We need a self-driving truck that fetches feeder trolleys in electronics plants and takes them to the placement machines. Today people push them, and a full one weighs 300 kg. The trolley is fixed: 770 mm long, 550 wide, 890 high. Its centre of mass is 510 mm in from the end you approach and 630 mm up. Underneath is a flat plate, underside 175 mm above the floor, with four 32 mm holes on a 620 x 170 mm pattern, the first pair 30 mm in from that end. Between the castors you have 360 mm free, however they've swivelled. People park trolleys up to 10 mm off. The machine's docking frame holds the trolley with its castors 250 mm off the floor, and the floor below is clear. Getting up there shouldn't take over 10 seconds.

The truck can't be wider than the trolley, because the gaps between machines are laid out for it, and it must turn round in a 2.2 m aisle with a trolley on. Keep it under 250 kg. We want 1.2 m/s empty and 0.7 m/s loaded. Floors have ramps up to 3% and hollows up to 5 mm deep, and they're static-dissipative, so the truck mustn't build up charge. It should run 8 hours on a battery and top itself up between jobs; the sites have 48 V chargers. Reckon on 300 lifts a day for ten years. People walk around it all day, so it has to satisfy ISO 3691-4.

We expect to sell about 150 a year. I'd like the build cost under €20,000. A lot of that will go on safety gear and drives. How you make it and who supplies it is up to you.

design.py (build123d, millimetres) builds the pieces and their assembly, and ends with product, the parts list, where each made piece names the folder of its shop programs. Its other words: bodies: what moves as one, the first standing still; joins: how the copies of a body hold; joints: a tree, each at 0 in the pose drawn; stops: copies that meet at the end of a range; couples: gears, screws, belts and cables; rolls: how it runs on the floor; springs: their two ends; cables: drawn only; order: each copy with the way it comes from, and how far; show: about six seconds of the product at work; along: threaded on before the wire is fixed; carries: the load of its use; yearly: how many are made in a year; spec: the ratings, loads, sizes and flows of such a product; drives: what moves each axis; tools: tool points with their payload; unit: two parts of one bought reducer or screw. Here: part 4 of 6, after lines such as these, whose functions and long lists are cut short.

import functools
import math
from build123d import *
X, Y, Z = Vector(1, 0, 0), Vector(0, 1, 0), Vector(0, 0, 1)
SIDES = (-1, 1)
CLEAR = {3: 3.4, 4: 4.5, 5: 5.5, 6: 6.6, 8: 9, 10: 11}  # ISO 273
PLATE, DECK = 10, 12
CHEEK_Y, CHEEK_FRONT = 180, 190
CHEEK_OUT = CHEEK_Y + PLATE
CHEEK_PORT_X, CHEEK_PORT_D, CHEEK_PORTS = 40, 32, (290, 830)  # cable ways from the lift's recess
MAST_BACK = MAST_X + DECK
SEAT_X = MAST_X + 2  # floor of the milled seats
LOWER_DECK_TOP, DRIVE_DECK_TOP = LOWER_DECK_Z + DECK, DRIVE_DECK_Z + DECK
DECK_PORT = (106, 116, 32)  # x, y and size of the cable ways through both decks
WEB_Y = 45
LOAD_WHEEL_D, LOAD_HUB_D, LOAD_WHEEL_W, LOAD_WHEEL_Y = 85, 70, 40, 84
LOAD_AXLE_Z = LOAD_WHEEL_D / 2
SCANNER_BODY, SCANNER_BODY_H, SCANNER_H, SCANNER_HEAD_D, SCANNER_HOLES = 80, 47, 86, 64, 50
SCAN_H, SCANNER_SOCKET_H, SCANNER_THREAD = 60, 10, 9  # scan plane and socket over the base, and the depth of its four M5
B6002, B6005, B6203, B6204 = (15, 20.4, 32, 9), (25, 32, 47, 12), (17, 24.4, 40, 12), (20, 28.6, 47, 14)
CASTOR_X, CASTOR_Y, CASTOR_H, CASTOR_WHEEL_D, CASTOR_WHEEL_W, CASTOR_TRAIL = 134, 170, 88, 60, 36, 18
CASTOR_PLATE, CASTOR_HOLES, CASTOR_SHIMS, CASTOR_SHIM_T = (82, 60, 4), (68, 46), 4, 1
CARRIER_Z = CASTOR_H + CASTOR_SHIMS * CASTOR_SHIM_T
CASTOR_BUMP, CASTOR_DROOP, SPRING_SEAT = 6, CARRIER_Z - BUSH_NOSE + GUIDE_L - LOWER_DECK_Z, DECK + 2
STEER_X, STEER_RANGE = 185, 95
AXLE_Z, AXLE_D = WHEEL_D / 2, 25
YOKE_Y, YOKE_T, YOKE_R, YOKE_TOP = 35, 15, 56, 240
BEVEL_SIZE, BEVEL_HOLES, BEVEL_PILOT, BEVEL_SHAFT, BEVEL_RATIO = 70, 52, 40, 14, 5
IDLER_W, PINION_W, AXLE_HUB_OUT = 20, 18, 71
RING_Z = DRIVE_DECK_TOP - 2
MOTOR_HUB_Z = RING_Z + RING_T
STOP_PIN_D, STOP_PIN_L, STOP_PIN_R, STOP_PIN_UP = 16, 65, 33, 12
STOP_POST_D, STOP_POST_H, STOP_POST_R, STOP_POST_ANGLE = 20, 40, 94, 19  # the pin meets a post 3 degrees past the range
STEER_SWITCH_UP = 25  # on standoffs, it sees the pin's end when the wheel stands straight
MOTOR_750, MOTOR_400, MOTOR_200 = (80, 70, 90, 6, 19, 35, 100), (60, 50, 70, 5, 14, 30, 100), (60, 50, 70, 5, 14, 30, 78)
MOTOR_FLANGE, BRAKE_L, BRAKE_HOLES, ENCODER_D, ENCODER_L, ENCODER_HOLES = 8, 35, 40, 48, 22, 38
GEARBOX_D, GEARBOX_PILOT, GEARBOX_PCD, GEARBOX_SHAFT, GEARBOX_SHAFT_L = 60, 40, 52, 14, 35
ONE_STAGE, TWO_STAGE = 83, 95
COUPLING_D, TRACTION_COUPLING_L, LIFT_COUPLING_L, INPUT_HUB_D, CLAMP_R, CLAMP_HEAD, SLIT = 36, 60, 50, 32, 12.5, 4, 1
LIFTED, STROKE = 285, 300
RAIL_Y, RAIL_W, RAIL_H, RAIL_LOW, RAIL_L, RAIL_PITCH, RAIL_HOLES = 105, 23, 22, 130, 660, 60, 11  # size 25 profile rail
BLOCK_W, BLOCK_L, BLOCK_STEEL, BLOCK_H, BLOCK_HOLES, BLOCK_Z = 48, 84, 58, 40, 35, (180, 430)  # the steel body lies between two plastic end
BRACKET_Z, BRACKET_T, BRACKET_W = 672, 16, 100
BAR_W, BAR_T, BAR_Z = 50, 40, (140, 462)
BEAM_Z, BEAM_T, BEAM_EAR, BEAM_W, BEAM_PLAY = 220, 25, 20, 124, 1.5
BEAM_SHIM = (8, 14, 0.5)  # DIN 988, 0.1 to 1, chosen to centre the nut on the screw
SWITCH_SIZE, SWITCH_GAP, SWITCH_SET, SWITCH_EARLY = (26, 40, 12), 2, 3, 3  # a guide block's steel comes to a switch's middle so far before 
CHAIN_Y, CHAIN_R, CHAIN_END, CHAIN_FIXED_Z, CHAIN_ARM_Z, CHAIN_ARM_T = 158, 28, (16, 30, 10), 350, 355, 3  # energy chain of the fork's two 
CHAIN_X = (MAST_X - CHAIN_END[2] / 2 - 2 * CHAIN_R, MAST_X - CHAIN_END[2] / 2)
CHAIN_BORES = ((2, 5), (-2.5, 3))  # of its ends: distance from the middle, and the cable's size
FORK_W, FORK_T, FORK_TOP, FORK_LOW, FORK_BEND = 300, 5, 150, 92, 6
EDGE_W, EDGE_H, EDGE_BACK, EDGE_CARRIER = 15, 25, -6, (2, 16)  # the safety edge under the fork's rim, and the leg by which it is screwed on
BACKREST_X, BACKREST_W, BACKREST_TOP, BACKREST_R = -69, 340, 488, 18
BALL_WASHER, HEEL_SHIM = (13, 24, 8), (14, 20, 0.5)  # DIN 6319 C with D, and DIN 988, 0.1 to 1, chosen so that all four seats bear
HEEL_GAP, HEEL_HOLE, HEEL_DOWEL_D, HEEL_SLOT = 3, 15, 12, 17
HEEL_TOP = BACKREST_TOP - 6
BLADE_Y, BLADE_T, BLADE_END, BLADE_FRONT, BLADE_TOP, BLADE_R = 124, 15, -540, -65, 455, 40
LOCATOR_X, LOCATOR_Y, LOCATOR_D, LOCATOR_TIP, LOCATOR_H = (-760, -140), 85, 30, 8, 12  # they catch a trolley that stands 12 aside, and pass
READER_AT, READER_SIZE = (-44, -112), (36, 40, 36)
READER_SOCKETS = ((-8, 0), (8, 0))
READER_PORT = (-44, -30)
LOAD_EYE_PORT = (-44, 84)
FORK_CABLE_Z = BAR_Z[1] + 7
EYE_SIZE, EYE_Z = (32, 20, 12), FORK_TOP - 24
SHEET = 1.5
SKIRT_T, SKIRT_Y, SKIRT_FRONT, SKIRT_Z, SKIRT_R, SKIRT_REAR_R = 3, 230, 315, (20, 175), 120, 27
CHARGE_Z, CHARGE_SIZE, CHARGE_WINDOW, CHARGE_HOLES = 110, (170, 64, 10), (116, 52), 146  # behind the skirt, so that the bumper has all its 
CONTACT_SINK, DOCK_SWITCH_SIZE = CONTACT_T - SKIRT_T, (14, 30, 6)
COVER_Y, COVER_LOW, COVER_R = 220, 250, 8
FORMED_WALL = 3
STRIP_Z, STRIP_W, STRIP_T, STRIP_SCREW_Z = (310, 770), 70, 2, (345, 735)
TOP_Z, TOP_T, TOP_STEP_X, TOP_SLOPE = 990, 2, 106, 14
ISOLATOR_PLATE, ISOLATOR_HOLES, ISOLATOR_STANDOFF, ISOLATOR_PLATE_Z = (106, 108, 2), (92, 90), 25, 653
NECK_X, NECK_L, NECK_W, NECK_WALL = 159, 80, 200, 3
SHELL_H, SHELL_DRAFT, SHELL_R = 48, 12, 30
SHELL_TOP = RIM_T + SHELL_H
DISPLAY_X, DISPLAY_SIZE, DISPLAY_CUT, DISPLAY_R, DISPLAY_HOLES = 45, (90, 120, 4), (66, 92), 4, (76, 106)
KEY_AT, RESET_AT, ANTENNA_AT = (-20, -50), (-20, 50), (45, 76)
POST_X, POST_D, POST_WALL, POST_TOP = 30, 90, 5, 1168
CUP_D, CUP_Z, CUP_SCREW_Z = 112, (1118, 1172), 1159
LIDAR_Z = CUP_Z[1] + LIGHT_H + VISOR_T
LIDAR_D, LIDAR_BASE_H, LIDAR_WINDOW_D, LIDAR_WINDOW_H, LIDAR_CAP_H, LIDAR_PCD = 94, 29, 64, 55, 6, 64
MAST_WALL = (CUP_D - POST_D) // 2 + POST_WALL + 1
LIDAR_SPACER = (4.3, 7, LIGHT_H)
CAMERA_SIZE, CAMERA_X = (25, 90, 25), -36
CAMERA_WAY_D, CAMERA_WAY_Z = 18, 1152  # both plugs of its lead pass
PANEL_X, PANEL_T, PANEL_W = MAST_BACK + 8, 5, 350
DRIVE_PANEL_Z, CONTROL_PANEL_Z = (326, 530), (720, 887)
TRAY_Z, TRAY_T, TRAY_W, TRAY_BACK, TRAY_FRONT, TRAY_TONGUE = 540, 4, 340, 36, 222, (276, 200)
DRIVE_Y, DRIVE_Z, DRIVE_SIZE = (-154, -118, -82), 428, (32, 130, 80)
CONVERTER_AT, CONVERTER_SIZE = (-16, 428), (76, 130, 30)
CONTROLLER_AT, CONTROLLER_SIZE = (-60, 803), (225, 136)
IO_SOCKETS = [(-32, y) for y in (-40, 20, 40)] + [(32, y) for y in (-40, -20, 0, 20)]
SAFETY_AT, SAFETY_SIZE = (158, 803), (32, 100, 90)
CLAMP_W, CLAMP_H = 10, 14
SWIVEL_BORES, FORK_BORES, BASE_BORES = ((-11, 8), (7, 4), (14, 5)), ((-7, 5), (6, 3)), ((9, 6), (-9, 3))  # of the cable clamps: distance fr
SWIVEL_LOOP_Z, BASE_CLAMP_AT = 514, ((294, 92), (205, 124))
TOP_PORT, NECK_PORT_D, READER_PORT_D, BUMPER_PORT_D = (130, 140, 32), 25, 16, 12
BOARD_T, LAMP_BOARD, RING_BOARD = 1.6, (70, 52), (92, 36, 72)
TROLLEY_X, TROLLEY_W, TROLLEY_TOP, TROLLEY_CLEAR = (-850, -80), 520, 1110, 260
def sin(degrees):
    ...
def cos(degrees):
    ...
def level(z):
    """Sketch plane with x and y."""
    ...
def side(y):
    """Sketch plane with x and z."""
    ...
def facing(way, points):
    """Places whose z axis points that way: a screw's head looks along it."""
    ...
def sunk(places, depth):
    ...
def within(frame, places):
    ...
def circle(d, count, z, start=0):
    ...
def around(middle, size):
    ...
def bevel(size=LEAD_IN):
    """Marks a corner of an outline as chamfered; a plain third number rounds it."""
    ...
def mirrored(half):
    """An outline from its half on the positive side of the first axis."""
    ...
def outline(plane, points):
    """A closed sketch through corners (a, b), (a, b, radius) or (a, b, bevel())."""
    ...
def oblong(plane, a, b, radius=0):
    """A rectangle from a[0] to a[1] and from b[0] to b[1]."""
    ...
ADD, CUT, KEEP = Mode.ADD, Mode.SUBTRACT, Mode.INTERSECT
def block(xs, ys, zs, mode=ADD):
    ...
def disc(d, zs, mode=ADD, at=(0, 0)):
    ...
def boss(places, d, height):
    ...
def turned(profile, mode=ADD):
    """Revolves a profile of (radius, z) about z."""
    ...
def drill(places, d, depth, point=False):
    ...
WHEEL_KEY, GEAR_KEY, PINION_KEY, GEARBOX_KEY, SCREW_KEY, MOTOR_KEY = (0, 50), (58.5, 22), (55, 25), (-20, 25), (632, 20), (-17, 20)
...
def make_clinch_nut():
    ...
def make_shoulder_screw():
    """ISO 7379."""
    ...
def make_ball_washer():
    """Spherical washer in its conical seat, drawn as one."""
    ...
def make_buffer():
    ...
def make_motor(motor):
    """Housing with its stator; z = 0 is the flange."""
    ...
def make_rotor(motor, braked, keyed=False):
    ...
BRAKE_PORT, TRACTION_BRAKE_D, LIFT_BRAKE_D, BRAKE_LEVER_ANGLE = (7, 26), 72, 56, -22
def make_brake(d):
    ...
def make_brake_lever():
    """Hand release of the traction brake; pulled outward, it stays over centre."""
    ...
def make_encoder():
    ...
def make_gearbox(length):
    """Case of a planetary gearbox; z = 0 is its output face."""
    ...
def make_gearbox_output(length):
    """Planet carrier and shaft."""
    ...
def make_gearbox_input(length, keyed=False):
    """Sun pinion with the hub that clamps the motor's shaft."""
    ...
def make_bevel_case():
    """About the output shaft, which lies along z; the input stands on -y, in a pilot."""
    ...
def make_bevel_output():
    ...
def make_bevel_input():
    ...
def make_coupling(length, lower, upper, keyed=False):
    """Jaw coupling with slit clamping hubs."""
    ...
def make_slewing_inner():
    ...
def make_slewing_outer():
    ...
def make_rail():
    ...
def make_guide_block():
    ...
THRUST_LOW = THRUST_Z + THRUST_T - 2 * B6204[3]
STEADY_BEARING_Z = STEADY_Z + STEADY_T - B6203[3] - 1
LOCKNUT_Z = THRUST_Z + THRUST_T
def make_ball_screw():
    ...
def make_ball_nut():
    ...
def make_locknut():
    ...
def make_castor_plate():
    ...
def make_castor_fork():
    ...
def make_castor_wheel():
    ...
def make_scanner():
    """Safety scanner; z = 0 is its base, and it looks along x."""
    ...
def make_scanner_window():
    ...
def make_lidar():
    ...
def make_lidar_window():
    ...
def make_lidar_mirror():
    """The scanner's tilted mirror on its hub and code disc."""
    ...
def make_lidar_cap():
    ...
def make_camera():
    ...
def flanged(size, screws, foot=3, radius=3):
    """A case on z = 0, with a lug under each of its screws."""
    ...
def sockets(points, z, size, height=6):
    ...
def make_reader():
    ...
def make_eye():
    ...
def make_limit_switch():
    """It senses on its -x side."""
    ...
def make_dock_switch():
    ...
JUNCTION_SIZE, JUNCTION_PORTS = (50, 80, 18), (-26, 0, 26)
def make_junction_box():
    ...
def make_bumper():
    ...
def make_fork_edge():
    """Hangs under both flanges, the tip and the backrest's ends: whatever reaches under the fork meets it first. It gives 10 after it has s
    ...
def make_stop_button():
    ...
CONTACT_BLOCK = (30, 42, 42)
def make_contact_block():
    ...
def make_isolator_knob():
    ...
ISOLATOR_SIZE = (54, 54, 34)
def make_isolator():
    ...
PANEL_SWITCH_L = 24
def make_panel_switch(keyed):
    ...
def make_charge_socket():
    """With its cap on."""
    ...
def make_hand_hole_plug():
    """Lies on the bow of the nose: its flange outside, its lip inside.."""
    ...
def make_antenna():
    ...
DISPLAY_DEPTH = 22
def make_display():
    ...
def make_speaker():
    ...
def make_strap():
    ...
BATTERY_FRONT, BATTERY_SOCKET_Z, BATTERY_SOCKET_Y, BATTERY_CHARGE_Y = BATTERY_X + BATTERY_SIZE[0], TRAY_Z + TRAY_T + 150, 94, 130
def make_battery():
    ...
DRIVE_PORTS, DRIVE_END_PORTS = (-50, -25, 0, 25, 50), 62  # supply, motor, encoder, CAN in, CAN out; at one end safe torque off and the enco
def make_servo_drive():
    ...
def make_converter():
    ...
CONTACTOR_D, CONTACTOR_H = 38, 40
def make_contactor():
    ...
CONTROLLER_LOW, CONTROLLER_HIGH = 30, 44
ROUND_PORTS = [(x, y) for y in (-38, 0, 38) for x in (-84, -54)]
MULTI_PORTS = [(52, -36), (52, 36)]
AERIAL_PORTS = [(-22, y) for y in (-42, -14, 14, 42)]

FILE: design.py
def make_controller():
    """Flanged box: round sockets and aerial sockets on its high half, two multi-pin sockets on the low one."""
    length, width = CONTROLLER_SIZE
    with BuildPart() as box:
        extrude(oblong(level(0), around(0, length), around(0, width), 8), 3, dir=Z)
        extrude(outline(level(3), mirrored([(-length / 2 + 4, width / 2 - 2, bevel(22)), (length / 2 - 4, width / 2 - 2, bevel(22))])), CONTROLLER_LOW - 3, dir=Z)
        extrude(outline(level(CONTROLLER_LOW), mirrored([(-length / 2 + 6, width / 2 - 4, bevel(22)), (0, width / 2 - 4, bevel(14))])), CONTROLLER_HIGH - CONTROLLER_LOW, dir=Z)
        boss(facing(Z, [(*p, CONTROLLER_HIGH) for p in ROUND_PORTS] + [(52, 0, CONTROLLER_LOW)]), 15, 12)
        boss(facing(Z, [(*p, CONTROLLER_HIGH) for p in AERIAL_PORTS]), 7, 10)
        for x, y in MULTI_PORTS:
            extrude(oblong(level(CONTROLLER_LOW), around(x, 62), around(y, 22), 6), 16, dir=Z)
        drill(CONTROLLER_SCREWS, CLEAR[4], 3)
    return box.part


SAFETY_PORTS = [(x, y) for x in (8, -8) for y in range(-45, 46, 10)]


def make_safety_controller():
    with BuildPart() as unit:
        flanged(SAFETY_SIZE, SAFETY_SCREWS, radius=1)
        sockets(SAFETY_PORTS, SAFETY_SIZE[2], (12, 8), 4)
    return unit.part


FUSE_SIZE, CONTROL_FUSE_SIZE, BUSBAR_SIZE = (28, 76, 24), (40, 14, 20), (30, 40, 28)


def make_fuse():
    with BuildPart() as holder:
        flanged(FUSE_SIZE, FUSE_SCREWS, foot=4, radius=6)
    return holder.part


def make_control_fuse():
    with BuildPart() as holder:
        flanged(CONTROL_FUSE_SIZE, CONTROL_FUSE_SCREWS)
    return holder.part


def make_busbar():
    with BuildPart() as part:
        flanged(BUSBAR_SIZE, BUSBAR_SCREWS, foot=4)
        block((-1, 1), around(0, BUSBAR_SIZE[1]), (BUSBAR_SIZE[2] - 4, BUSBAR_SIZE[2]), CUT)
    return part.part


def make_cable_lug():
    with BuildPart() as lug:
        extrude(oblong(level(0), (-6, 12), (-5, 5), 3), LUG_T, dir=Z)
        boss(facing(X, [(8, 0, LUG_BARREL / 2)]), LUG_BARREL, LUG_L - 8)
        disc(5.3, (0, LUG_T), CUT)
    return lug.part


@functools.cache
def make_cable_clamp(bores):
    """Its rubber-lined bores have the sizes of their cables."""
    half = max(abs(at) + d / 2 for at, d in bores) + 3
    with BuildPart() as clamp:
        extrude(outline(side(-CLAMP_W / 2), [(-half, 0), (half, 0), (half, CLAMP_H, 5), (-half, CLAMP_H, 5)]), CLAMP_W, dir=Y)
        for at, d in bores:
            drill(facing(Y, [(at, CLAMP_W / 2, CLAMP_H / 2)]), d, CLAMP_W)
        drill([CLAMP_SCREW], CLEAR[4], CLAMP_H)
    return clamp.part


def make_chain_end():
    """End bracket of the energy chain; it grips the cables."""
    with BuildPart() as bracket:
        flanged(CHAIN_END, CHAIN_SCREWS, radius=1)
        for at, d in CHAIN_BORES:
            drill(facing(Y, [(at, CHAIN_END[1] / 2, CHAIN_END[2] / 2)]), d, CHAIN_END[1])
    return bracket.part


@functools.cache
def make_grommet(hole, wall):
    bore, lip = hole / 2 - 2, hole / 2 + 2
    with BuildPart() as grommet:
        turned([(bore, -wall - 1.5, 0.5), (hole / 2, -wall - 1.5), (hole / 2 + 0.8, -wall), (hole / 2, -wall), (hole / 2, 0), (lip, 0), (lip, 1.5, 0.5), (bore, 1.5, 0.5)])
    return grommet.part



TROLLEY_DECK, TROLLEY_RAIL = FORK_TOP + LIFTED, 413  # the plate that the fork takes stands over the rails, between the bin's walls
TABLE_Z, TROLLEY_WHEEL_D = 1032, 100
TROLLEY_CASTORS = [Pos(x, s * (TROLLEY_W / 2 - 15), TROLLEY_CLEAR) * Rot(0, 0, s * swivel) for x, swivel in ((-740, 125), (-191, 0)) for s in SIDES]

def make_trolley_frame():
    half = TROLLEY_W / 2
    with BuildPart() as frame:
        block((-795, -110), (12 - half, half - 12), (TROLLEY_DECK, TROLLEY_DECK + 4))
        drill(within(FORK, sunk(LOCATORS, -4)), LOCATOR_D + 2, 4)
        for s in SIDES:
            block((-800, -110), (s * (half - 30), s * (half + 8)), (TROLLEY_RAIL - 37, TROLLEY_RAIL))
            block((-795, -200), (s * (half - 30), s * (half - 12)), (TROLLEY_RAIL, TROLLEY_DECK))
            block((-390, -277), (s * (half - 8), s * (half + 2)), (TROLLEY_RAIL, 512))
            apex = Vector(-318, s * (half + 4), 867)
            for foot, d in ((Vector(-598, apex.Y, 480), 22), (Vector(-125, apex.Y, TROLLEY_RAIL - 8), 24)):
                boss(facing(apex - foot, [foot]), d, (apex - foot).length + 8)
        boss(facing(Y, [(-318, -half - 4, 867)]), 18, TROLLEY_W + 8)
    return frame.part


def make_trolley_bin():
    """Two walls and a back hold the reels."""
    half, low = TROLLEY_W / 2 - 8, TROLLEY_RAIL
    with BuildPart() as reel_bin:
        extrude(outline(side(-half), [(-805, low), (-822, 780), (-822, TABLE_Z), (-470, TABLE_Z), (-470, 900), (-415, 855, 20), (-315, 510, 10), (-200, 500, 10), (-200, low)]), 2 * half, dir=Y)
        block((-795, -150), (3 - half, half - 3), (low, 1000), CUT)
        extrude(oblong(side(-half), (-590, -482), (870, 1000), 10), 2 * half, dir=Y, mode=CUT)
        for s in SIDES:
            block((-810, -645), (s * half, s * (half + 10)), (755, 800))  # docking ledge
            block((-585, -482), (s * (half - 30), s * (half + 8)), (855, 940))  # clamping cylinder
            boss(facing(Y * s, [(x, s * half, z) for x, z in ((-600, 790), (-575, 790), (-575, 768), (-495, 830), (-652, 655))]), 9, 3)
        block((-870, -805), (30 - half, -half - 10), (380, 440))
    return reel_bin.part


def make_trolley_bracket():
    """Carries the table; about its middle plane."""
    with BuildPart() as bracket:
        extrude(outline(side(-8), [(-838, 800, 6), (-838, 975, 6), (-815, 975), (-815, 1020, 6), (-700, 1020, 6), (-680, 800, 6)]), 16, dir=Y)
        for s in SIDES:
            drill(facing(Y * s, [(x, s * 8, 868) for x in (-815, -750, -697)]), 12, 4)
        drill(facing(Y, [(-762, 8, 950)]), 26, 16)
    return bracket.part


def make_trolley_guide():
    """Side plate of the tape chute, with the nose that carries the table's plug."""
    with BuildPart() as guide:
        extrude(outline(side(-1.5), [(-470, TABLE_Z), (-470, 900), (-415, 855), (-335, 900, 10), (-385, 972, 10), (-305, 992, 8), (-305, 1025, 8), (-360, TABLE_Z)]), 3, dir=Y)
    return guide.part


def make_trolley_table():
    half = TROLLEY_W / 2
    with BuildPart() as table:
        extrude(outline(side(-half), [(TROLLEY_X[0], TABLE_Z), (TROLLEY_X[0], TROLLEY_TOP - 6, 6), (-421, TROLLEY_TOP - 6, 20), (-357, TABLE_Z)]), TROLLEY_W, dir=Y)
        block((-810, -447), (half - 20, half), (TROLLEY_TOP - 6, TROLLEY_TOP + 20))
        block((TROLLEY_X[0] + 8, -822), (-half, half), (TROLLEY_TOP - 6, TROLLEY_TOP + 40))
    return table.part


def make_trolley_card():
    """Pocket for the job card."""
    with BuildPart() as card:
        extrude(oblong(side(-TROLLEY_W / 2), (-688, -510), (1002, TROLLEY_TOP - 4), 3), 2, dir=-Y)
    return card.part


def make_trolley_castor():
    top, axle = TROLLEY_RAIL - 37 - TROLLEY_CLEAR, TROLLEY_WHEEL_D / 2
    with BuildPart() as castor:
        extrude(outline(side(-18), [(-16, axle - 14, 14), (14, axle - 14, 14), (46, top - 10), (46, top), (-18, top), (-26, top - 30, 30)]), 36, dir=Y)
        block((-60, 60), (-15, 15), (0, top - 8), CUT)
        boss(facing(Y, [(0, -21, axle)]), 12, 42)
    return castor.part


def make_trolley_wheel():
    with BuildPart() as wheel:
        turned(mirrored([(6, 14), (TROLLEY_WHEEL_D / 2, 14, 8)]))
    return wheel.part


# Where the copies go

TRACTION_BRAKE, LIFT_BRAKE = TRACTION * Pos(0, 0, MOTOR_750[6]), LIFT_MOTOR * Pos(0, 0, MOTOR_400[6])
ENCODERS = [TRACTION_BRAKE * Pos(0, 0, BRAKE_L), STEER_MOTOR * Pos(0, 0, MOTOR_200[6]), LIFT_BRAKE * Pos(0, 0, BRAKE_L)]
LOAD_BEARINGS = each(LOAD_WHEELS, [Pos(0, 0, -LOAD_WHEEL_W / 2), Pos(0, 0, LOAD_WHEEL_W / 2 - B6204[3])])
AXLE_BEARINGS = within(AXLE, [Pos(0, 0, -AXLE_BEARING_OUT), Pos(0, 0, YOKE_Y)])
IDLER_BEARINGS = within(IDLER, [Pos(0, 0, IDLER_Y), Pos(0, 0, IDLER_Y + IDLER_W - B6002[3])])
THRUST_BEARINGS = within(LIFT, [Pos(0, 0, THRUST_LOW + k * B6204[3]) for k in range(2)])
GUIDE_FEET = each(CASTORS, [Pos(0, p.position.Y, CARRIER_Z) for p in GUIDES])
GUIDE_BLOCKS = [FORK * Pos(SEAT_X, s * RAIL_Y, z) for s in SIDES for z in BLOCK_Z]
CASTOR_AXLES = [place * Pos(-CASTOR_TRAIL, 0, CASTOR_WHEEL_D / 2) * ALONG_Y for place in CASTORS]
PANEL_SWITCHES = [CONSOLE * Pos(*at, SHELL_TOP) for at in (KEY_AT, RESET_AT)]
ANTENNA = CONSOLE * Pos(*ANTENNA_AT, SHELL_TOP)
LIDAR = POST * Pos(0, 0, LIDAR_Z)
FLIP = Rot(180, 0, 0)
WASHERS = {6: (6.4, 18, 1.6), 8: (8.4, 24, 2), 10: (10.5, 30, 2.5)}  # ISO 7093
PLAIN_WASHERS = {4: (4.3, 9, 0.8), 10: (10.5, 20, 2)}  # ISO 7089
IDLER_SHIM = (B6002[0], 21, IDLER_W - 2 * B6002[3])  # DIN 988
LOAD_WASHERS = sunk(LOAD_WHEELS, -LOAD_WHEEL_W / 2)
AXLE_WASHERS = within(AXLE, [Pos(0, 0, AXLE_HUB_OUT), Pos(0, 0, -AXLE_BEARING_OUT) * FLIP])
IDLER_WASHER, PINION_WASHER = IDLER * Pos(0, 0, IDLER_Y + IDLER_W), BEVEL * Pos(0, 0, IDLER_Y + PINION_W)
STEER_WASHER, PIN_WASHER = STEER_BOX * Pos(0, 0, STEER_PINION_Z) * FLIP, IDLER * Pos(0, 0, YOKE_Y) * FLIP
WALL_PORTS = facing(-Y, [(CHEEK_PORT_X, -CHEEK_OUT, z) for z in CHEEK_PORTS]) + facing(Y, [(CHEEK_PORT_X, CHEEK_OUT, CHEEK_PORTS[1])]) + TOP_PORTS
SIDE_STANDOFF, PANEL_STANDOFF, CONSOLE_STANDOFF = COVER_Y - CHEEK_OUT, PANEL_X - MAST_BACK, SHELL_H - FORMED_WALL

# name: standard, thread, length, places
SCREWS = {
    "Foot cover screw": (BUTTON, 4, 8, within(FOOT, FOOT_COVER_SCREWS)),
    "Leg strip screw": (BUTTON, 4, 6, LEG_STRIP_SCREWS),
    "Load axle screw": (CAP, 6, 30, within(FOOT, LOAD_AXLE_SCREWS)),
    "Foot scanner screw": (CAP, 5, 12, within(FOOT_SCANNER, FOOT_SCANNER_SCREWS)),
    "Drive deck screw": (CAP, 6, 25, DECK_BACK_SCREWS),
    "Ledge screw": (CAP, 10, 30, sunk(LEDGE_WASHERS, -PLAIN_WASHERS[10][2])),
    "Load wheel screw": (BUTTON, 8, 16, sunk(LOAD_WASHERS, -WASHERS[8][2])),
    "Castor screw": (CAP, 6, 20, each(CASTORS, CASTOR_SCREWS)),
    "Bevel box screw": (CAP, 6, 16, within(YOKE, both(BEVEL_SCREWS))),
    "Axle screw": (BUTTON, 10, 20, sunk(AXLE_WASHERS, -WASHERS[10][2])),
    "Bearing bracket screw": (CAP, 8, 35, within(YOKE, BEARING_BRACKET_SCREWS)),
    "Idler screw": (BUTTON, 6, 12, sunk([IDLER_WASHER, PIN_WASHER], -WASHERS[6][2])),
    "Drive pinion screw": (BUTTON, 6, 12, sunk([PINION_WASHER], -WASHERS[6][2])),
    "Steering pinion screw": (BUTTON, 6, 12, sunk([STEER_WASHER], -WASHERS[6][2])),
    "Gear case screw": (CAP, 5, 30, within(YOKE, CASE_SCREWS)),
    "Yoke screw": (CAP, 8, 25, within(YOKE, both(YOKE_SCREWS))),
    "Slewing ring screw": (CAP, 5, 25, within(YOKE, RING_SCREWS)),
    "Motor hub screw": (CAP, 5, 50, within(YOKE, HUB_SCREWS)),
    "Stop post screw": (CAP, 8, 50, within(YOKE, sunk(STOP_POSTS, -STOP_POST_H))),
    "Steering gearbox screw": (CAP, 5, 16, within(STEER_BOX, sunk(GEARBOX_FACE, -6.5))),
    "Lift gearbox screw": (CAP, 5, 25, within(LIFT_BOX, sunk(GEARBOX_FACE, -BRACKET_T))),
    "Traction motor screw": (CAP, 6, 20, within(TRACTION, motor_screws(MOTOR_750))),
    "Steering motor screw": (CAP, 5, 16, within(STEER_MOTOR, motor_screws(MOTOR_200))),
    "Lift motor screw": (CAP, 5, 16, within(LIFT_MOTOR, motor_screws(MOTOR_400))),
    "Coupling screw": (CAP, 4, 12, within(TRACTION_COUPLING, COUPLING_SCREWS[TRACTION_COUPLING_L]) + within(LIFT_COUPLING, COUPLING_SCREWS[LIFT_COUPLING_L])),
    "Input hub screw": (CAP, 4, 12, within(STEER_BOX, INPUT_SCREWS[TWO_STAGE]) + within(LIFT_BOX, INPUT_SCREWS[ONE_STAGE])),
    "Brake screw": (CAP, 4, 35, each([TRACTION_BRAKE, LIFT_BRAKE], BRAKE_SCREWS)),
    "Encoder screw": (CAP, 3, 25, each(ENCODERS, ENCODER_SCREWS)),
    "Rail screw": (CAP, 6, 20, each(RAILS, RAIL_SCREWS)),
    "Guide block screw": (CAP, 6, 40, within(FORK, each(BARS, BLOCK_SCREWS))),
    "Beam screw": (CAP, 8, 30, within(FORK, each(BARS, BEAM_SCREWS))),
    "Heel screw": (CAP, 12, 45, within(FORK, each(BARS, sunk(HEEL_FACES, -BALL_WASHER[2])))),
    "Fork edge screw": (BUTTON, 4, 6, within(FORK, EDGE_SCREWS)),
    "Ball nut screw": (CAP, 6, 25, within(FORK * LIFT, NUT_SCREWS)),
    "Bearing block screw": (CAP, 8, 25, STEADY_SCREWS + THRUST_SCREWS + BRACKET_SCREWS),
    "Thrust cap screw": (CAP, 4, 12, within(LIFT, THRUST_CAP_SCREWS)),
    "Limit switch screw": (CAP, 4, 20, each([*SWITCHES, STEER_SWITCH], sunk(SWITCH_WASHERS, -PLAIN_WASHERS[4][2]))),
    "Fork sensor screw": (CAP, 3, 16, within(FORK, each([*TIP_EYES, LOAD_EYE], EYE_SCREWS))),
    "Chain arm screw": (BUTTON, 4, 10, within(FORK, CHAIN_ARM_SCREWS)),
    "Chain end screw": (BUTTON, 4, 8, each([FORK * CHAIN_ENDS[0], CHAIN_ENDS[1]], CHAIN_SCREWS)),
    "Locator screw": (CAP, 5, 10, within(FORK, [place * FLIP for place in sunk(LOCATORS, FORK_T)])),
    "Backrest screw": (BUTTON, 4, 10, within(FORK, both(BACKREST_SCREWS))),
    "Reader screw": (BUTTON, 4, 8, within(FORK * READER, READER_SCREWS)),
    "Junction box screw": (CAP, 4, 16, within(FORK * JUNCTION, JUNCTION_SCREWS)),
    "Face cover screw": (BUTTON, 4, 10, FACE_SCREWS + SEAM_SCREWS[:2]),
    "Lift cover screw": (BUTTON, 4, 8, SEAM_SCREWS[2:] + HATCH_SCREWS),
    "Rear corner screw": (BUTTON, 4, 12, both(SIDE_REAR_SCREWS)),
    "Side cover screw": (BUTTON, 4, 8, both(SIDE_SCREWS)),
    "Corner strip screw": (BUTTON, 5, 10, both(STRIP_SCREWS)),
    "Lamp screw": (BUTTON, 3, 12, each(LAMPS, LAMP_SCREWS)),
    "Top cover screw": (BUTTON, 4, 10, TOP_SCREWS + SLOPE_SCREWS),
    "Slot guard screw": (BUTTON, 4, 10, GUARD_SCREWS),
    "Skirt screw": (BUTTON, 5, 12, SKIRT_SIDE_SCREWS + SKIRT_NOSE_SCREWS + both(QUARTER_SCREWS)),
    "Bumper screw": (BUTTON, 4, 10, BUMPER_SCREWS),
    "Charging block screw": (BUTTON, 5, 20, within(CHARGER, CHARGER_SCREWS)),
    "Contact screw": (CAP, 3, 12, within(CHARGER, each(CONTACTS, CONTACT_SCREWS))),
    "Lug screw": (CAP, 5, 8, sunk(LUGS, -LUG_T)),
    "Dock switch screw": (BUTTON, 3, 16, within(DOCK_SWITCH, DOCK_SWITCH_SCREWS)),
    "Scanner screw": (BUTTON, 5, 10, each(PERCHES, SCANNER_SCREWS)),
    "Scanner bracket screw": (BUTTON, 5, 12, each(PERCHES, PERCH_SCREWS)),
    "Strap screw": (BUTTON, 6, 12, sunk([STRAP], -3)),
    "Neck screw": (CAP, 8, 20, NECK_SCREWS),
    "Console rim screw": (CAP, 5, 16, within(CONSOLE, RIM_SCREWS)),
    "Chin screw": (CAP, 4, 10, within(CONSOLE, CHIN_SCREWS)),
    "Display screw": (BUTTON, 4, 12, within(CONSOLE * DISPLAY, DISPLAY_SCREWS)),
    "Mast cup screw": (BUTTON, 5, 20, within(POST, CUP_SCREWS)),
    "Lidar screw": (CAP, 4, 35, within(POST, LIDAR_SCREWS)),
    "Ring board screw": (BUTTON, 3, 6, within(RING_LIGHT, RING_BOARD_SCREWS)),
    "Camera screw": (CAP, 3, 5, within(CAMERA, CAMERA_SCREWS)),
    "Panel screw": (BUTTON, 5, 10, PANEL_SCREWS[DRIVE_PANEL_Z] + PANEL_SCREWS[CONTROL_PANEL_Z]),
    "Tray screw": (BUTTON, 6, 12, TRAY_SCREWS),
    "Battery screw": (CAP, 5, 10, BATTERY_SCREWS),
    "Drive panel screw": (BUTTON, 4, 8, each(DRIVES, DRIVE_SCREWS) + within(CONVERTER, CONVERTER_SCREWS) + each(CONTACTORS, CONTACTOR_SCREWS) + within(CONTROL_FUSE, CONTROL_FUSE_SCREWS)),
    "Control panel screw": (BUTTON, 4, 8, within(CONTROLLER, CONTROLLER_SCREWS) + within(SAFETY_CONTROLLER, SAFETY_SCREWS)),
    "IO board screw": (BUTTON, 3, 6, within(IO_BOARD, IO_SCREWS)),
    "Fuse screw": (BUTTON, 4, 12, within(FUSE, FUSE_SCREWS)),
    "Isolator plate screw": (BUTTON, 4, 8, within(SERVICE, SERVICE_SCREWS)),
    "Busbar screw": (BUTTON, 4, 12, within(BUSBAR, BUSBAR_SCREWS)),
    "Cable clamp screw": (BUTTON, 4, 20, each([SWIVEL_CLAMP, FORK * FORK_CLAMP, *BASE_CLAMPS], [CLAMP_SCREW])),
    "Speaker screw": (BUTTON, 4, 8, within(SPEAKER, SPEAKER_SCREWS)),
}


def placed(places, piece):
    return [place * piece for place in places]


def screws(name):
    return placed(SCREWS[name][3], make_screw(*SCREWS[name][:3]))


if __name__ == "__main__":
    assembly = Compound(children=[
        HOME * make_mast_plate(),  # Mast plate-1
        *placed([Pos(0, s * (CHEEK_Y + PLATE / 2), 0) for s in SIDES], make_cheek()),  # Cheek
        HOME * make_leg_root(),  # Leg root-1
        *placed([Pos(0, s * (CHEEK_Y - CROSS_L / 2), 0) for s in SIDES], make_cross_tube()),  # Cross tube
        *placed(LEDGES, make_deck_ledge()),  # Deck ledge
        *placed(LEDGE_WASHERS, make_ring(*PLAIN_WASHERS[10])),  # Ledge washer
        HOME * make_lower_deck(),  # Lower deck-1
        YOKE * make_drive_deck(),  # Drive deck-1
        HOME * make_top_plate(),  # Top plate-1
        HOME * make_leg(),  # Leg-1
        HOME * make_leg_plate(),  # Leg plate-1
        FOOT * make_waist(),  # Waist-1
        FOOT * make_foot_ring(),  # Foot ring-1
        FOOT * make_foot_lid(),  # Foot lid-1
        *placed([FOOT * Pos(0, s * (WEB_Y + DECK / 2), 0) for s in SIDES], make_foot_web()),  # Foot web
        FOOT * make_foot_cover(),  # Foot cover-1
        FOOT_SCANNER * make_scanner(),  # Foot scanner-1
        FOOT_SCANNER * make_scanner_window(),  # Foot scanner window-1
        HOME * make_leg_strip(),  # Leg strip-1
        FOOT * Pos(0, 0, LOAD_AXLE_Z) * ALONG_Y * make_load_axle(),  # Load axle-1
        *placed(LOAD_WHEELS, make_load_hub()),  # Load hub
        *placed(LOAD_WHEELS, make_load_tyre()),  # Load tyre
        *placed(LOAD_BEARINGS, make_inner_ring(B6204)),  # Load bearing inner
        *placed(LOAD_BEARINGS, make_outer_ring(B6204)),  # Load bearing outer
        *placed(sunk(LOAD_WHEELS, LOAD_WHEEL_W / 2 - B6204[3]), make_load_spacer()),  # Load spacer
        *placed(LOAD_WASHERS, make_ring(*WASHERS[8])),  # Washer M8
        *placed(CASTORS, make_castor_carrier()),  # Castor carrier
        *placed(each(CASTORS, [Pos(0, 0, CASTOR_H + k * CASTOR_SHIM_T) for k in range(CASTOR_SHIMS)]), make_castor_shim()),  # Castor shim
        *placed(GUIDE_FEET, make_guide_bush()),  # Guide bush

        *placed(sunk(GUIDE_FEET, -SPRING_SEAT), make_castor_spring()),  # Castor spring
        *placed(each(CASTORS, GUIDES), make_shoulder_screw()),  # Shoulder screw
        *placed(CASTORS, make_castor_plate()),  # Castor plate
        *placed(CASTORS, make_castor_fork()),  # Castor fork
        *placed(CASTOR_AXLES, make_castor_wheel()),  # Castor wheel
        YOKE * make_gear_cheek(),  # Gear cheek-1
        YOKE * make_plain_cheek(),  # Plain cheek-1
        YOKE * make_bearing_bracket(),  # Bearing bracket-1
        YOKE * make_gear_case(),  # Gear case-1
        YOKE * make_steering_gear(),  # Steering gear-1
        *placed(within(YOKE, sunk(both(YOKE_DOWELS), 8)), make_dowel(6, 16)),  # Yoke dowel
        AXLE * make_drive_axle(),  # Drive axle-1
        AXLE * make_drive_hub(),  # Drive hub-1
        AXLE * make_drive_tyre(),  # Drive tyre-1
        AXLE * make_axle_gear(),  # Axle gear-1
        AXLE * make_key(AXLE_D, *WHEEL_KEY),  # Wheel key-1
        *placed([AXLE, AXLE * HALF_TURN], make_key(AXLE_D, *GEAR_KEY)),  # Gear key
        *placed(AXLE_WASHERS, make_ring(*WASHERS[10])),  # Washer M10
        *placed(AXLE_BEARINGS, make_inner_ring(B6005)),  # Axle bearing inner
        *placed(AXLE_BEARINGS, make_outer_ring(B6005)),  # Axle bearing outer
        IDLER * make_idler_gear(),  # Idler gear-1
        IDLER * make_idler_pin(),  # Idler pin-1
        IDLER * Pos(0, 0, IDLER_Y + B6002[3]) * make_ring(*IDLER_SHIM),  # Idler spacer-1
        *placed(IDLER_BEARINGS, make_inner_ring(B6002)),  # Idler bearing inner
        *placed(IDLER_BEARINGS, make_outer_ring(B6002)),  # Idler bearing outer
        *placed([IDLER_WASHER, STEER_WASHER, PINION_WASHER, PIN_WASHER], make_ring(*WASHERS[6])),  # Washer M6
        BEVEL * make_drive_pinion(),  # Drive pinion-1
        BEVEL * make_key(BEVEL_SHAFT, *PINION_KEY),  # Pinion key-1
        BEVEL * make_bevel_case(),  # Bevel gearbox case-1
        BEVEL * make_bevel_output(),  # Bevel gearbox output-1
        YOKE * make_bevel_input(),  # Bevel gearbox input-1
        TRACTION_COUPLING * make_coupling(TRACTION_COUPLING_L, GEARBOX_SHAFT, MOTOR_750[4]),  # Traction coupling-1
        YOKE * Pos(0, 0, RING_Z) * make_slewing_inner(),  # Slewing ring inner-1
        YOKE * Pos(0, 0, RING_Z) * make_slewing_outer(),  # Slewing ring outer-1
        YOKE * Pos(0, 0, MOTOR_HUB_Z) * make_motor_hub(),  # Motor hub-1
        YOKE * Pos(0, 0, MOTOR_HUB_Z) * STOP_PIN * make_dowel(STOP_PIN_D, STOP_PIN_L),  # Stop pin-1
        YOKE * Pos(0, 0, MOTOR_HUB_Z) * PIN_LOCK * make_set_screw(5, PIN_LOCK_L),  # Stop pin lock-1
        *placed(within(YOKE, STOP_POSTS), make_stop_post()),  # Stop post
        TRACTION * make_motor(MOTOR_750),  # Traction motor stator-1
        TRACTION * make_rotor(MOTOR_750, True),  # Traction motor rotor-1
        TRACTION_BRAKE * make_brake(TRACTION_BRAKE_D),  # Traction brake-1
        TRACTION_BRAKE * Rot(0, 0, BRAKE_LEVER_ANGLE) * make_brake_lever(),  # Brake release lever-1
        STEER_BOX * make_gearbox(TWO_STAGE),  # Steering gearbox case-1
        STEER_BOX * STEER_MESH * make_gearbox_output(TWO_STAGE),  # Steering gearbox output-1
        STEER_BOX * make_gearbox_input(TWO_STAGE),  # Steering gearbox input-1
        STEER_BOX * STEER_MESH * make_steering_pinion(),  # Steering pinion-1
        *placed([STEER_BOX * STEER_MESH, LIFT_BOX * HALF_TURN], make_key(GEARBOX_SHAFT, *GEARBOX_KEY)),  # Gearbox key
        STEER_MOTOR * make_motor(MOTOR_200),  # Steering motor stator-1
        STEER_MOTOR * make_rotor(MOTOR_200, False),  # Steering motor rotor-1
        *placed(ENCODERS, make_encoder()),  # Encoder
        *placed(RAILS, make_rail()),  # Rail
        *placed(GUIDE_BLOCKS, make_guide_block()),  # Guide block
        LIFT * make_ball_screw(),  # Ball screw-1
        LIFT * HALF_TURN * make_key(GEARBOX_SHAFT, *SCREW_KEY),  # Ball screw key-1
        FORK * LIFT * make_ball_nut(),  # Ball nut-1
        LIFT * make_steady_block(),  # Steady block-1
        LIFT * Pos(0, 0, STEADY_BEARING_Z) * make_inner_ring(B6203),  # Steady bearing inner-1
        LIFT * Pos(0, 0, STEADY_BEARING_Z) * make_outer_ring(B6203),  # Steady bearing outer-1
        LIFT * make_thrust_block(),  # Thrust block-1
        *placed(THRUST_BEARINGS, make_inner_ring(B6204)),  # Thrust bearing inner
        *placed(THRUST_BEARINGS, make_outer_ring(B6204)),  # Thrust bearing outer
        LIFT * make_thrust_cap(),  # Thrust cap-1
        LIFT * Pos(0, 0, LOCKNUT_Z) * make_locknut(),  # Locknut-1
        LIFT_COUPLING * make_coupling(LIFT_COUPLING_L, GEARBOX_SHAFT, GEARBOX_SHAFT, keyed=True),  # Lift coupling-1
        LIFT * make_motor_bracket(),  # Motor bracket-1
        LIFT_BOX * make_gearbox(ONE_STAGE),  # Lift gearbox case-1
        LIFT_BOX * HALF_TURN * make_gearbox_output(ONE_STAGE),  # Lift gearbox output-1
        LIFT_BOX * make_gearbox_input(ONE_STAGE, keyed=True),  # Lift gearbox input-1
        LIFT_MOTOR * make_motor(MOTOR_400),  # Lift motor stator-1
        LIFT_ROTOR * make_rotor(MOTOR_400, True, keyed=True),  # Lift motor rotor-1
        LIFT_ROTOR * make_key(MOTOR_400[4], *MOTOR_KEY),  # Lift motor key-1
        LIFT_BRAKE * make_brake(LIFT_BRAKE_D),  # Lift brake-1
        *placed(within(LIFT, LOWER_BUFFERS + UPPER_BUFFERS), make_buffer()),  # Buffer
        *placed(SWITCHES, make_limit_switch()),  # Limit switch
        STEER_SWITCH * make_limit_switch(),  # Steering switch-1
        *placed(within(STEER_SWITCH, sunk(SWITCH_WASHERS, SWITCH_SIZE[2])), make_standoff(4, STEER_SWITCH_UP)),  # Switch standoff
        *placed(each([*SWITCHES, STEER_SWITCH], SWITCH_WASHERS), make_ring(*PLAIN_WASHERS[4])),  # Switch washer
        FORK * LIFT * make_nut_beam(),  # Nut beam-1
        *placed(within(FORK, sunk(each(BARS, BEAM_SCREWS), BAR_T - BEAM_EAR - 9)), make_ring(*BEAM_SHIM)),  # Beam shim
        *placed(within(FORK, BARS), make_carriage_bar()),  # Carriage bar
        FORK * make_chain_arm(),  # Chain arm-1
        *placed([FORK * CHAIN_ENDS[0], CHAIN_ENDS[1]], make_chain_end()),  # Chain end
        *placed(within(FORK, sunk(each(BARS, HEEL_DOWELS), 14)), make_dowel(HEEL_DOWEL_D, 28)),  # Heel dowel
        *placed(within(FORK, each(BARS, HEEL_SEATS)), make_ring(*HEEL_SHIM)),  # Heel shim
        *placed(within(FORK, each(BARS, sunk(HEEL_SEATS, -HEEL_SHIM[2])) + each(BARS, HEEL_FACES)), make_ball_washer()),  # Ball washer
        FORK * make_heel_plate(),  # Heel plate-1
        *placed([FORK * Pos(0, y, 0) for y in (-BLADE_Y - BLADE_T, BLADE_Y)], make_fork_blade()),  # Fork blade
        FORK * make_fork_deck(),  # Fork deck-1
        FORK * make_fork_tip(),  # Fork tip-1
        FORK * make_fork_edge(),  # Fork edge-1
        FORK * make_backrest_cap(),  # Backrest cap-1
        FORK * make_backrest(),  # Backrest-1
        *placed(within(FORK, LOCATORS), make_locator()),  # Locator
        *placed(within(FORK, [*TIP_EYES, LOAD_EYE]), make_eye()),  # Fork sensor
        FORK * JUNCTION * make_junction_box(),  # Junction box-1
        FORK * READER * make_reader(),  # Code reader-1
        HOME * make_skirt(),  # Skirt-1
        HOME * make_near_skirt(),  # Near skirt-1
        HOME * make_far_skirt(),  # Far skirt-1
        HOME * make_bumper(),  # Bumper-1
        CHARGER * make_charging_block(),  # Charging block-1
        *placed(within(CHARGER, CONTACTS), make_charging_contact()),  # Charging contact
        *placed([p * FLIP for p in within(CHARGER, sunk(CHARGER_SCREWS, CHARGE_SIZE[2] + SKIRT_T))], make_nut(5, 8, 4.7)),  # Charging block nut
        DOCK_SWITCH * make_dock_switch(),  # Dock switch-1
        *placed(LUGS, make_cable_lug()),  # Cable lug
        *placed(SCANNERS, make_scanner()),  # Safety scanner
        *placed(SCANNERS, make_scanner_window()),  # Scanner window
        *placed(PERCHES, make_scanner_bracket()),  # Scanner bracket
        HOME * make_slot_guard(),  # Slot guard-1
        STRAP * make_strap(),  # Static strap-1
        HOME * make_face_cover(),  # Face cover-1
        HOME * make_lift_cover(),  # Lift cover-1
        *placed(sunk(HATCH_SCREWS, SHEET), make_standoff(4, SEAT_X)),  # Hatch standoff
        HOME * make_near_cover(),  # Near cover-1
        HOME * make_far_cover(),  # Far cover-1
        *placed(sunk(both(SIDE_SCREWS), SHEET), make_standoff(4, SIDE_STANDOFF)),  # Cover standoff
        *placed([p * FLIP for p in sunk(both(STRIP_SCREWS), STRIP_T + FORMED_WALL + SHEET) + sunk(BATTERY_SCREWS, 3 + TRAY_T)], make_clinch_nut()),  # Clinch nut
        HOME * make_front_cover(),  # Front cover-1
        HOME * make_hand_hole_plug(),  # Hand hole plug-1
        *placed([on_facet(s, 0) for s in SIDES], make_corner_strip()),  # Corner strip
        *placed(LAMPS, make_lamp_lens()),  # Lamp lens
        *placed(LAMPS, make_lamp_board()),  # Lamp board
        HOME * make_top_cover(),  # Top cover-1
        *placed(STOPS, make_stop_guard()),  # Stop guard
        *placed(STOPS, make_stop_button()),  # Stop button
        *placed(STOPS, make_contact_block()),  # Stop contact block
        ISOLATOR * make_isolator_knob(),  # Isolator knob-1
        ISOLATOR * make_isolator(),  # Isolator switch-1
        SERVICE * make_isolator_plate(),  # Isolator plate-1
        *placed(within(SERVICE, sunk(SERVICE_SCREWS, ISOLATOR_PLATE[2])), make_standoff(4, ISOLATOR_STANDOFF)),  # Isolator standoff
        CHARGE_SOCKET * make_charge_socket(),  # Charging socket-1
        SPEAKER * make_speaker(),  # Speaker-1
        HOME * make_neck_foot(),  # Neck foot-1
        *placed(sunk(NECK_DOWELS, 8), make_dowel(6, 16)),  # Neck dowel
        HOME * make_neck(),  # Neck-1
        CONSOLE * make_console_arm(),  # Console arm-1
        POST * make_mast_post(),  # Mast post-1
        CONSOLE * make_console_chin(),  # Console chin-1
        CONSOLE * make_console_rim(),  # Console rim-1
        *placed(within(CONSOLE * DISPLAY, sunk(DISPLAY_SCREWS, DISPLAY_SIZE[2] + FORMED_WALL)), make_standoff(4, CONSOLE_STANDOFF)),  # Console standoff
        CONSOLE * make_console_shell(),  # Console shell-1
        CONSOLE * DISPLAY * make_display(),  # Display-1
        PANEL_SWITCHES[0] * make_panel_switch(True),  # Key switch-1
        PANEL_SWITCHES[1] * make_panel_switch(False),  # Reset button-1
        *placed([p * FLIP for p in sunk(PANEL_SWITCHES, FORMED_WALL) + sunk([CHARGE_SOCKET], ISOLATOR_PLATE[2])], make_nut(22, 26, 4)),  # Panel nut
        ANTENNA * make_antenna(),  # Antenna-1
        ANTENNA * Pos(0, 0, -FORMED_WALL) * FLIP * make_nut(8, 13, 4),  # Antenna nut-1
        POST * make_mast_cup(),  # Mast cup-1
        RING_LIGHT * make_ring_board(),  # Ring board-1
        *placed(within(RING_LIGHT, sunk(RING_BOARD_SCREWS, BOARD_T + 0.5)), make_ring(3.2, 7, 0.5)),  # Board washer
        POST * Pos(0, 0, CUP_Z[1] - 2) * make_light_ring(),  # Light ring-1
        *placed(within(POST, facing(Z, circle(LIDAR_PCD, 3, CUP_Z[1], 60))), make_ring(*LIDAR_SPACER)),  # Lidar spacer
        POST * make_visor(),  # Visor-1
        LIDAR * make_lidar(),  # Lidar base-1
        LIDAR * make_lidar_mirror(),  # Lidar mirror-1
        LIDAR * make_lidar_window(),  # Lidar window-1
        LIDAR * make_lidar_cap(),  # Lidar cap-1
        POST * make_camera_bracket(),  # Camera bracket-1
        CAMERA * make_camera(),  # Depth camera-1
        *placed(sunk(SCREWS["Panel screw"][3], PANEL_T), make_standoff(5, PANEL_STANDOFF)),  # Panel standoff
        HOME * make_drive_panel(),  # Drive panel-1
        *placed(DRIVES, make_servo_drive()),  # Servo drive
        CONVERTER * make_converter(),  # Converter-1
        *placed(CONTACTORS, make_contactor()),  # Contactor
        BUSBAR * make_busbar(),  # Distribution block-1
        FUSE * make_fuse(),  # Main fuse-1
        CONTROL_FUSE * make_control_fuse(),  # Control fuse-1
        HOME * make_control_panel(),  # Control panel-1
        CONTROLLER * make_controller(),  # Controller-1
        SAFETY_CONTROLLER * make_safety_controller(),  # Safety controller-1
        *placed(within(IO_BOARD, sunk(IO_SCREWS, BOARD_T + 10)), make_ring(3, 4.2, 10)),  # Clinch standoff
        IO_BOARD * make_io_board(),  # IO board-1
        HOME * make_battery_tray(),  # Battery tray-1
        HOME * make_battery(),  # Battery-1
        SWIVEL_CLAMP * make_cable_clamp(SWIVEL_BORES),  # Swivel clamp-1
        FORK * FORK_CLAMP * make_cable_clamp(FORK_BORES),  # Fork clamp-1
        *placed(BASE_CLAMPS, make_cable_clamp(BASE_BORES)),  # Base clamp
        *placed(WALL_PORTS, make_grommet(CHEEK_PORT_D, PLATE)),  # Wall grommet
        *placed(deck_ports(LOWER_DECK_TOP) + deck_ports(DRIVE_DECK_TOP), make_grommet(DECK_PORT[2], DECK)),  # Deck grommet
        *placed(NECK_PORTS, make_grommet(NECK_PORT_D, NECK_WALL)),  # Neck grommet
        FORK * Pos(*READER_PORT, BACKREST_TOP) * make_grommet(READER_PORT_D, BACKREST_TOP - HEEL_TOP),  # Reader grommet-1
        FORK * Pos(*LOAD_EYE_PORT, FORK_TOP) * make_grommet(READER_PORT_D, FORK_T),  # Fork grommet-1
        BUMPER_LEAD * make_grommet(BUMPER_PORT_D, SKIRT_T),  # Bumper grommet-1
        facing(-X, [(POST_X - CUP_D / 2, 0, CAMERA_WAY_Z)])[0] * make_grommet(CAMERA_WAY_D, MAST_WALL),  # Camera grommet-1
        HOME * make_trolley_frame(),  # Trolley frame-1
        HOME * make_trolley_bin(),  # Trolley bin-1
        HOME * make_trolley_table(),  # Trolley table-1
        *placed([Pos(0, s * TROLLEY_W / 2, 0) for s in SIDES], make_trolley_bracket()),  # Trolley bracket
        *placed([Pos(0, s * (TROLLEY_W / 2 - 9.5), 0) for s in SIDES], make_trolley_guide()),  # Trolley guide
        HOME * make_trolley_card(),  # Trolley card pocket-1

        *placed(TROLLEY_CASTORS, make_trolley_castor()),  # Trolley castor
        *placed(each(TROLLEY_CASTORS, [Pos(0, 0, TROLLEY_WHEEL_D / 2) * ALONG_Y]), make_trolley_wheel()),  # Trolley wheel
        *screws("Foot cover screw"),  # Foot cover screw
        *screws("Leg strip screw"),  # Leg strip screw
        *screws("Load axle screw"),  # Load axle screw
        *screws("Foot scanner screw"),  # Foot scanner screw
        *screws("Drive deck screw"),  # Drive deck screw
        *screws("Ledge screw"),  # Ledge screw
        *screws("Load wheel screw"),  # Load wheel screw
        *screws("Castor screw"),  # Castor screw
        *screws("Bevel box screw"),  # Bevel box screw
        *screws("Axle screw"),  # Axle screw
        *screws("Bearing bracket screw"),  # Bearing bracket screw
        *screws("Idler screw"),  # Idler screw
        *screws("Drive pinion screw"),  # Drive pinion screw
        *screws("Steering pinion screw"),  # Steering pinion screw
        *screws("Gear case screw"),  # Gear case screw
        *screws("Yoke screw"),  # Yoke screw
        *screws("Slewing ring screw"),  # Slewing ring screw
        *screws("Motor hub screw"),  # Motor hub screw
        *screws("Stop post screw"),  # Stop post screw
        *screws("Steering gearbox screw"),  # Steering gearbox screw
        *screws("Lift gearbox screw"),  # Lift gearbox screw
        *screws("Traction motor screw"),  # Traction motor screw
        *screws("Steering motor screw"),  # Steering motor screw
        *screws("Lift motor screw"),  # Lift motor screw
        *screws("Coupling screw"),  # Coupling screw
        *screws("Input hub screw"),  # Input hub screw
        *screws("Brake screw"),  # Brake screw
        *screws("Encoder screw"),  # Encoder screw
        *screws("Rail screw"),  # Rail screw
        *screws("Guide block screw"),  # Guide block screw
        *screws("Beam screw"),  # Beam screw
        *screws("Heel screw"),  # Heel screw
        *screws("Fork edge screw"),  # Fork edge screw
        *screws("Ball nut screw"),  # Ball nut screw
        *screws("Bearing block screw"),  # Bearing block screw
        *screws("Thrust cap screw"),  # Thrust cap screw
        *screws("Limit switch screw"),  # Limit switch screw
        *screws("Fork sensor screw"),  # Fork sensor screw
        *screws("Chain arm screw"),  # Chain arm screw
        *screws("Chain end screw"),  # Chain end screw
        *screws("Locator screw"),  # Locator screw
        *screws("Backrest screw"),  # Backrest screw
        *screws("Reader screw"),  # Reader screw
        *screws("Junction box screw"),  # Junction box screw
        *screws("Face cover screw"),  # Face cover screw
        *screws("Lift cover screw"),  # Lift cover screw
        *screws("Rear corner screw"),  # Rear corner screw
        *screws("Side cover screw"),  # Side cover screw
        *screws("Corner strip screw"),  # Corner strip screw
        *screws("Lamp screw"),  # Lamp screw
        *screws("Top cover screw"),  # Top cover screw
        *screws("Slot guard screw"),  # Slot guard screw
        *screws("Skirt screw"),  # Skirt screw
        *screws("Bumper screw"),  # Bumper screw
        *screws("Charging block screw"),  # Charging block screw
        *screws("Contact screw"),  # Contact screw
        *screws("Lug screw"),  # Lug screw
        *screws("Dock switch screw"),  # Dock switch screw
        *screws("Scanner screw"),  # Scanner screw
        *screws("Scanner bracket screw"),  # Scanner bracket screw
        *screws("Strap screw"),  # Strap screw
        *screws("Neck screw"),  # Neck screw
        *screws("Console rim screw"),  # Console rim screw
        *screws("Chin screw"),  # Chin screw
        *screws("Display screw"),  # Display screw
        *screws("Mast cup screw"),  # Mast cup screw
        *screws("Lidar screw"),  # Lidar screw
        *screws("Ring board screw"),  # Ring board screw
        *screws("Camera screw"),  # Camera screw
        *screws("Panel screw"),  # Panel screw
        *screws("Tray screw"),  # Tray screw
        *screws("Battery screw"),  # Battery screw
        *screws("Drive panel screw"),  # Drive panel screw
        *screws("Control panel screw"),  # Control panel screw
        *screws("IO board screw"),  # IO board screw
        *screws("Fuse screw"),  # Fuse screw
        *screws("Isolator plate screw"),  # Isolator plate screw
        *screws("Busbar screw"),  # Busbar screw
        *screws("Cable clamp screw"),  # Cable clamp screw
        *screws("Speaker screw"),  # Speaker screw
    ])


def port(frame, at, way=Z):
    """A socket's mouth; its z axis is the way in which the cable leaves."""
    return frame * Plane(at, z_dir=way).location


def motor_port(frame, motor, y):
    return port(frame, (motor[0] / 2 + 10, y, motor[6] - 12))


BEND = 3.4  # cable diameters
RED_LEAD, BLACK_LEAD, ORANGE_LEAD, GREEN_LEAD, VIOLET_LEAD, YELLOW_LEAD, GREY_LEAD, WHITE_LEAD = (f"{colour} plastic" for colour in ("#b8281e", "#1c1c1e", "#e8741c", "#2e8b47", "#6a3d9a", "#e8c21c", "#77797c", "#ecece8"))
BATTERY_MINUS, BATTERY_PLUS, BATTERY_DATA, BATTERY_CHARGE = (port(HOME, (BATTERY_FRONT + 8, y, BATTERY_SOCKET_Z)) for y in (BATTERY_SOCKET_Y - 10, BATTERY_SOCKET_Y + 10, -BATTERY_SOCKET_Y, BATTERY_CHARGE_Y))
FUSE_OUT, FUSE_IN = (port(FUSE, (0, s * FUSE_SIZE[1] / 2, 14), Y * s) for s in SIDES)
CONTROL_FUSE_OUT, CONTROL_FUSE_IN = (port(CONTROL_FUSE, (s * CONTROL_FUSE_SIZE[0] / 2, 0, 12), X * s) for s in SIDES)
ISOLATOR_IN, ISOLATOR_OUT = port(ISOLATOR, (ISOLATOR_SIZE[0] / 2, -16, -13), X), [port(ISOLATOR, (s * 8, -ISOLATOR_SIZE[1] / 2, -13), -Y) for s in SIDES]
STUDS = [[port(frame, (s * 18, 0, CONTACTOR_H + 5), X * s) for s in SIDES] for frame in CONTACTORS]
CHARGE_STUD = port(CONTACTORS[2], (-11, 0, CONTACTOR_H + 10))
COILS = [port(frame, (CONTACTOR_D / 2 + 4, 0, 15), X) for frame in CONTACTORS]
COIL_LINK = port(CONTACTORS[2], (CONTACTOR_D / 2 + 4, -4, 15), X)
BUS_PLUS, BUS_MINUS, BUS_CHARGE, BUS_CONVERTER, *BUS_FEEDS = (port(BUSBAR, (x, y, BUSBAR_SIZE[2])) for x, y in ((-8, 16), (8, 16), (12, 4), (12, -8), (-4, 4), (-4, -6), (-4, -16)))
CONVERTER_MINUS, CONVERTER_PLUS, CONVERTER_ON, *RAIL_24 = (port(CONVERTER, (CONVERTER_SIZE[0] / 2 + 8, y, 15), X) for y in (-48, -32, 0, 16, 32, 48, -16))
STEERING_DRIVE, LIFT_DRIVE, TRACTION_DRIVE = ([port(frame, (0, y, DRIVE_SIZE[2] + 6)) for y in (*DRIVE_PORTS, DRIVE_END_PORTS)] for frame in DRIVES)
LOGIC = [[port(frame, (s * 4, -DRIVE_END_PORTS, DRIVE_SIZE[2] + 6)) for s in SIDES] for frame in DRIVES]
MOTORS = ((TRACTION, MOTOR_750), (STEER_MOTOR, MOTOR_200), (LIFT_MOTOR, MOTOR_400))
PHASES = [motor_port(*motor, -4) for motor in MOTORS]
BRAKES = [port(frame, (d / 2 + 3, *BRAKE_PORT)) for frame, d in ((TRACTION_BRAKE, TRACTION_BRAKE_D), (LIFT_BRAKE, LIFT_BRAKE_D))]
FEEDBACK = [port(frame, (ENCODER_D / 4, 0, ENCODER_L + 4)) for frame in ENCODERS]
CHARGE_MINUS, CHARGE_PLUS = (port(frame, (LUG_L, 0, LUG_BARREL / 2), X) for frame in LUGS)
ROUND = [port(CONTROLLER, (*at, CONTROLLER_HIGH + 12)) for at in ROUND_PORTS]
MULTI = [port(CONTROLLER, (x + s * 16, y, CONTROLLER_LOW + 16)) for x, y in MULTI_PORTS for s in SIDES]
AERIAL = port(CONTROLLER, (*AERIAL_PORTS[-1], CONTROLLER_HIGH + 10))
SAFETY = [port(SAFETY_CONTROLLER, (*at, SAFETY_SIZE[2] + 4)) for at in SAFETY_PORTS]
IO = [port(IO_BOARD, (*at, BOARD_T + 6)) for at in IO_SOCKETS]
STOP_LEADS = [port(frame, (0, -s * 12, -TOP_T - CONTACT_BLOCK[2]), -Z) for frame, s in zip(STOPS, SIDES)]
*SCANNER_LEADS, FOOT_SCANNER_LEAD = (port(frame, (-SCANNER_BODY / 2 - 4, 0, SCANNER_SOCKET_H), -X) for frame in (*SCANNERS, FOOT_SCANNER))
DOCK_LEAD, EDGE_LEAD = port(DOCK_SWITCH, (0, DOCK_SWITCH_SIZE[1] / 2, DOCK_SWITCH_SIZE[2] / 2), Y), port(FORK, (-45, FORK_W / 2 - FORK_T + EDGE_W / 2, FORK_LOW))
SWITCH_LEADS = [port(frame, (0, s * SWITCH_SIZE[1] / 2, SWITCH_SIZE[2] / 2), Y * s) for frame, s in zip((*SWITCHES, STEER_SWITCH), (1, 1, -1))]
LAMP_LEADS = [port(frame, (0, 0, -5), -Z) for frame in LAMPS]
KEY_LEADS = [port(PANEL_SWITCHES[0], (s * 4, 0, -PANEL_SWITCH_L), -Z) for s in SIDES]
RESET_LEAD, SOCKET_LEAD = (port(frame, (0, 0, -PANEL_SWITCH_L), -Z) for frame in (PANEL_SWITCHES[1], CHARGE_SOCKET))
EYE_LEADS = [port(FORK * frame, (-EYE_SIZE[0] / 2, 0, EYE_SIZE[2] / 2), -X) for frame in TIP_EYES] + [port(FORK * LOAD_EYE, (0, EYE_SIZE[1] / 2, EYE_SIZE[2] / 2), Y)]
JUNCTION_LEADS = [port(FORK * JUNCTION, (s * (JUNCTION_SIZE[0] / 2 + 6), y, 10), X * s) for s in SIDES for y in JUNCTION_PORTS]
BUMPER_PLUG, SPEAKER_LEAD = port(BUMPER_LEAD, (0, 0, 2), -Z), port(SPEAKER, (0, -34, -13), -Y)
LIDAR_LEAD, CAMERA_LEAD, RING_LEAD = port(LIDAR, (0, 0, -8), -Z), port(HOME, (CAMERA_X, 0, CAMERA_WAY_Z), X), port(RING_LIGHT, (RING_BOARD[1] / 2 + 3, 0, BOARD_T + 2.5), -X)
DISPLAY_LEAD, ANTENNA_LEAD = port(CONSOLE * DISPLAY, (12, 0, -DISPLAY_DEPTH), -Z), port(ANTENNA, (0, 0, -10), -Z)
READER_LEADS = [port(FORK * READER, (*at, READER_SIZE[2] + 10)) for at in READER_SOCKETS]
READER_LOOPS = ([(-52, -112, 850), (-68, -102, 880), (-100, -84, 874), (-104, -62, 836), (READER_PORT[0] - 2, READER_PORT[1], 804)],
                [(-36, -112, 846), (-28, -90, 872), (-28, -52, 868), (READER_PORT[0] + 3.5, READER_PORT[1], 830)])
CHAIN_MOUTHS = [port(frame, (0, -CHAIN_END[1] / 2, CHAIN_END[2] / 2), -Y) for frame in (FORK * CHAIN_ENDS[0], CHAIN_ENDS[1])]
CHAIN_LOOP = [(x, CHAIN_Y, CHAIN_FIXED_Z - CHAIN_END[1] / 2 - CHAIN_R - (STROKE - LIFTED) / 2 - 10, CHAIN_R) for x in CHAIN_X]
EYE_LEAD_Z, FORK_LEAD_Z = EYE_Z + LIFTED, FORK_CABLE_Z + LIFTED
COIL_RADII, COIL_STEP, COIL_CORNERS = (58, 78), 60, 9


def swivel_loop(start, bore):
    """Up from a socket on the yoke, and a slack coil of one and a half turns round the steering axis to the clamp on the panel. Steering winds it a sixth tighter or wider, and doesn't twist it."""
    z = SWIVEL_LOOP_Z + SWIVEL_BORES[bore][0]
    radii = [COIL_RADII[0] + (COIL_RADII[1] - COIL_RADII[0]) * k / (COIL_CORNERS - 1) for k in range(COIL_CORNERS)]
    coil = [(STEER_X + r * cos(COIL_STEP * k), r * sin(COIL_STEP * k), z, 0.8 * r if k > 1 else BEND * SWIVEL_BORES[bore][1]) for k, r in enumerate(radii, 1)]
    return [(start.position.X, start.position.Y, z), *coil, (PANEL_X + PANEL_T + CLAMP_H / 2, -28, z)]
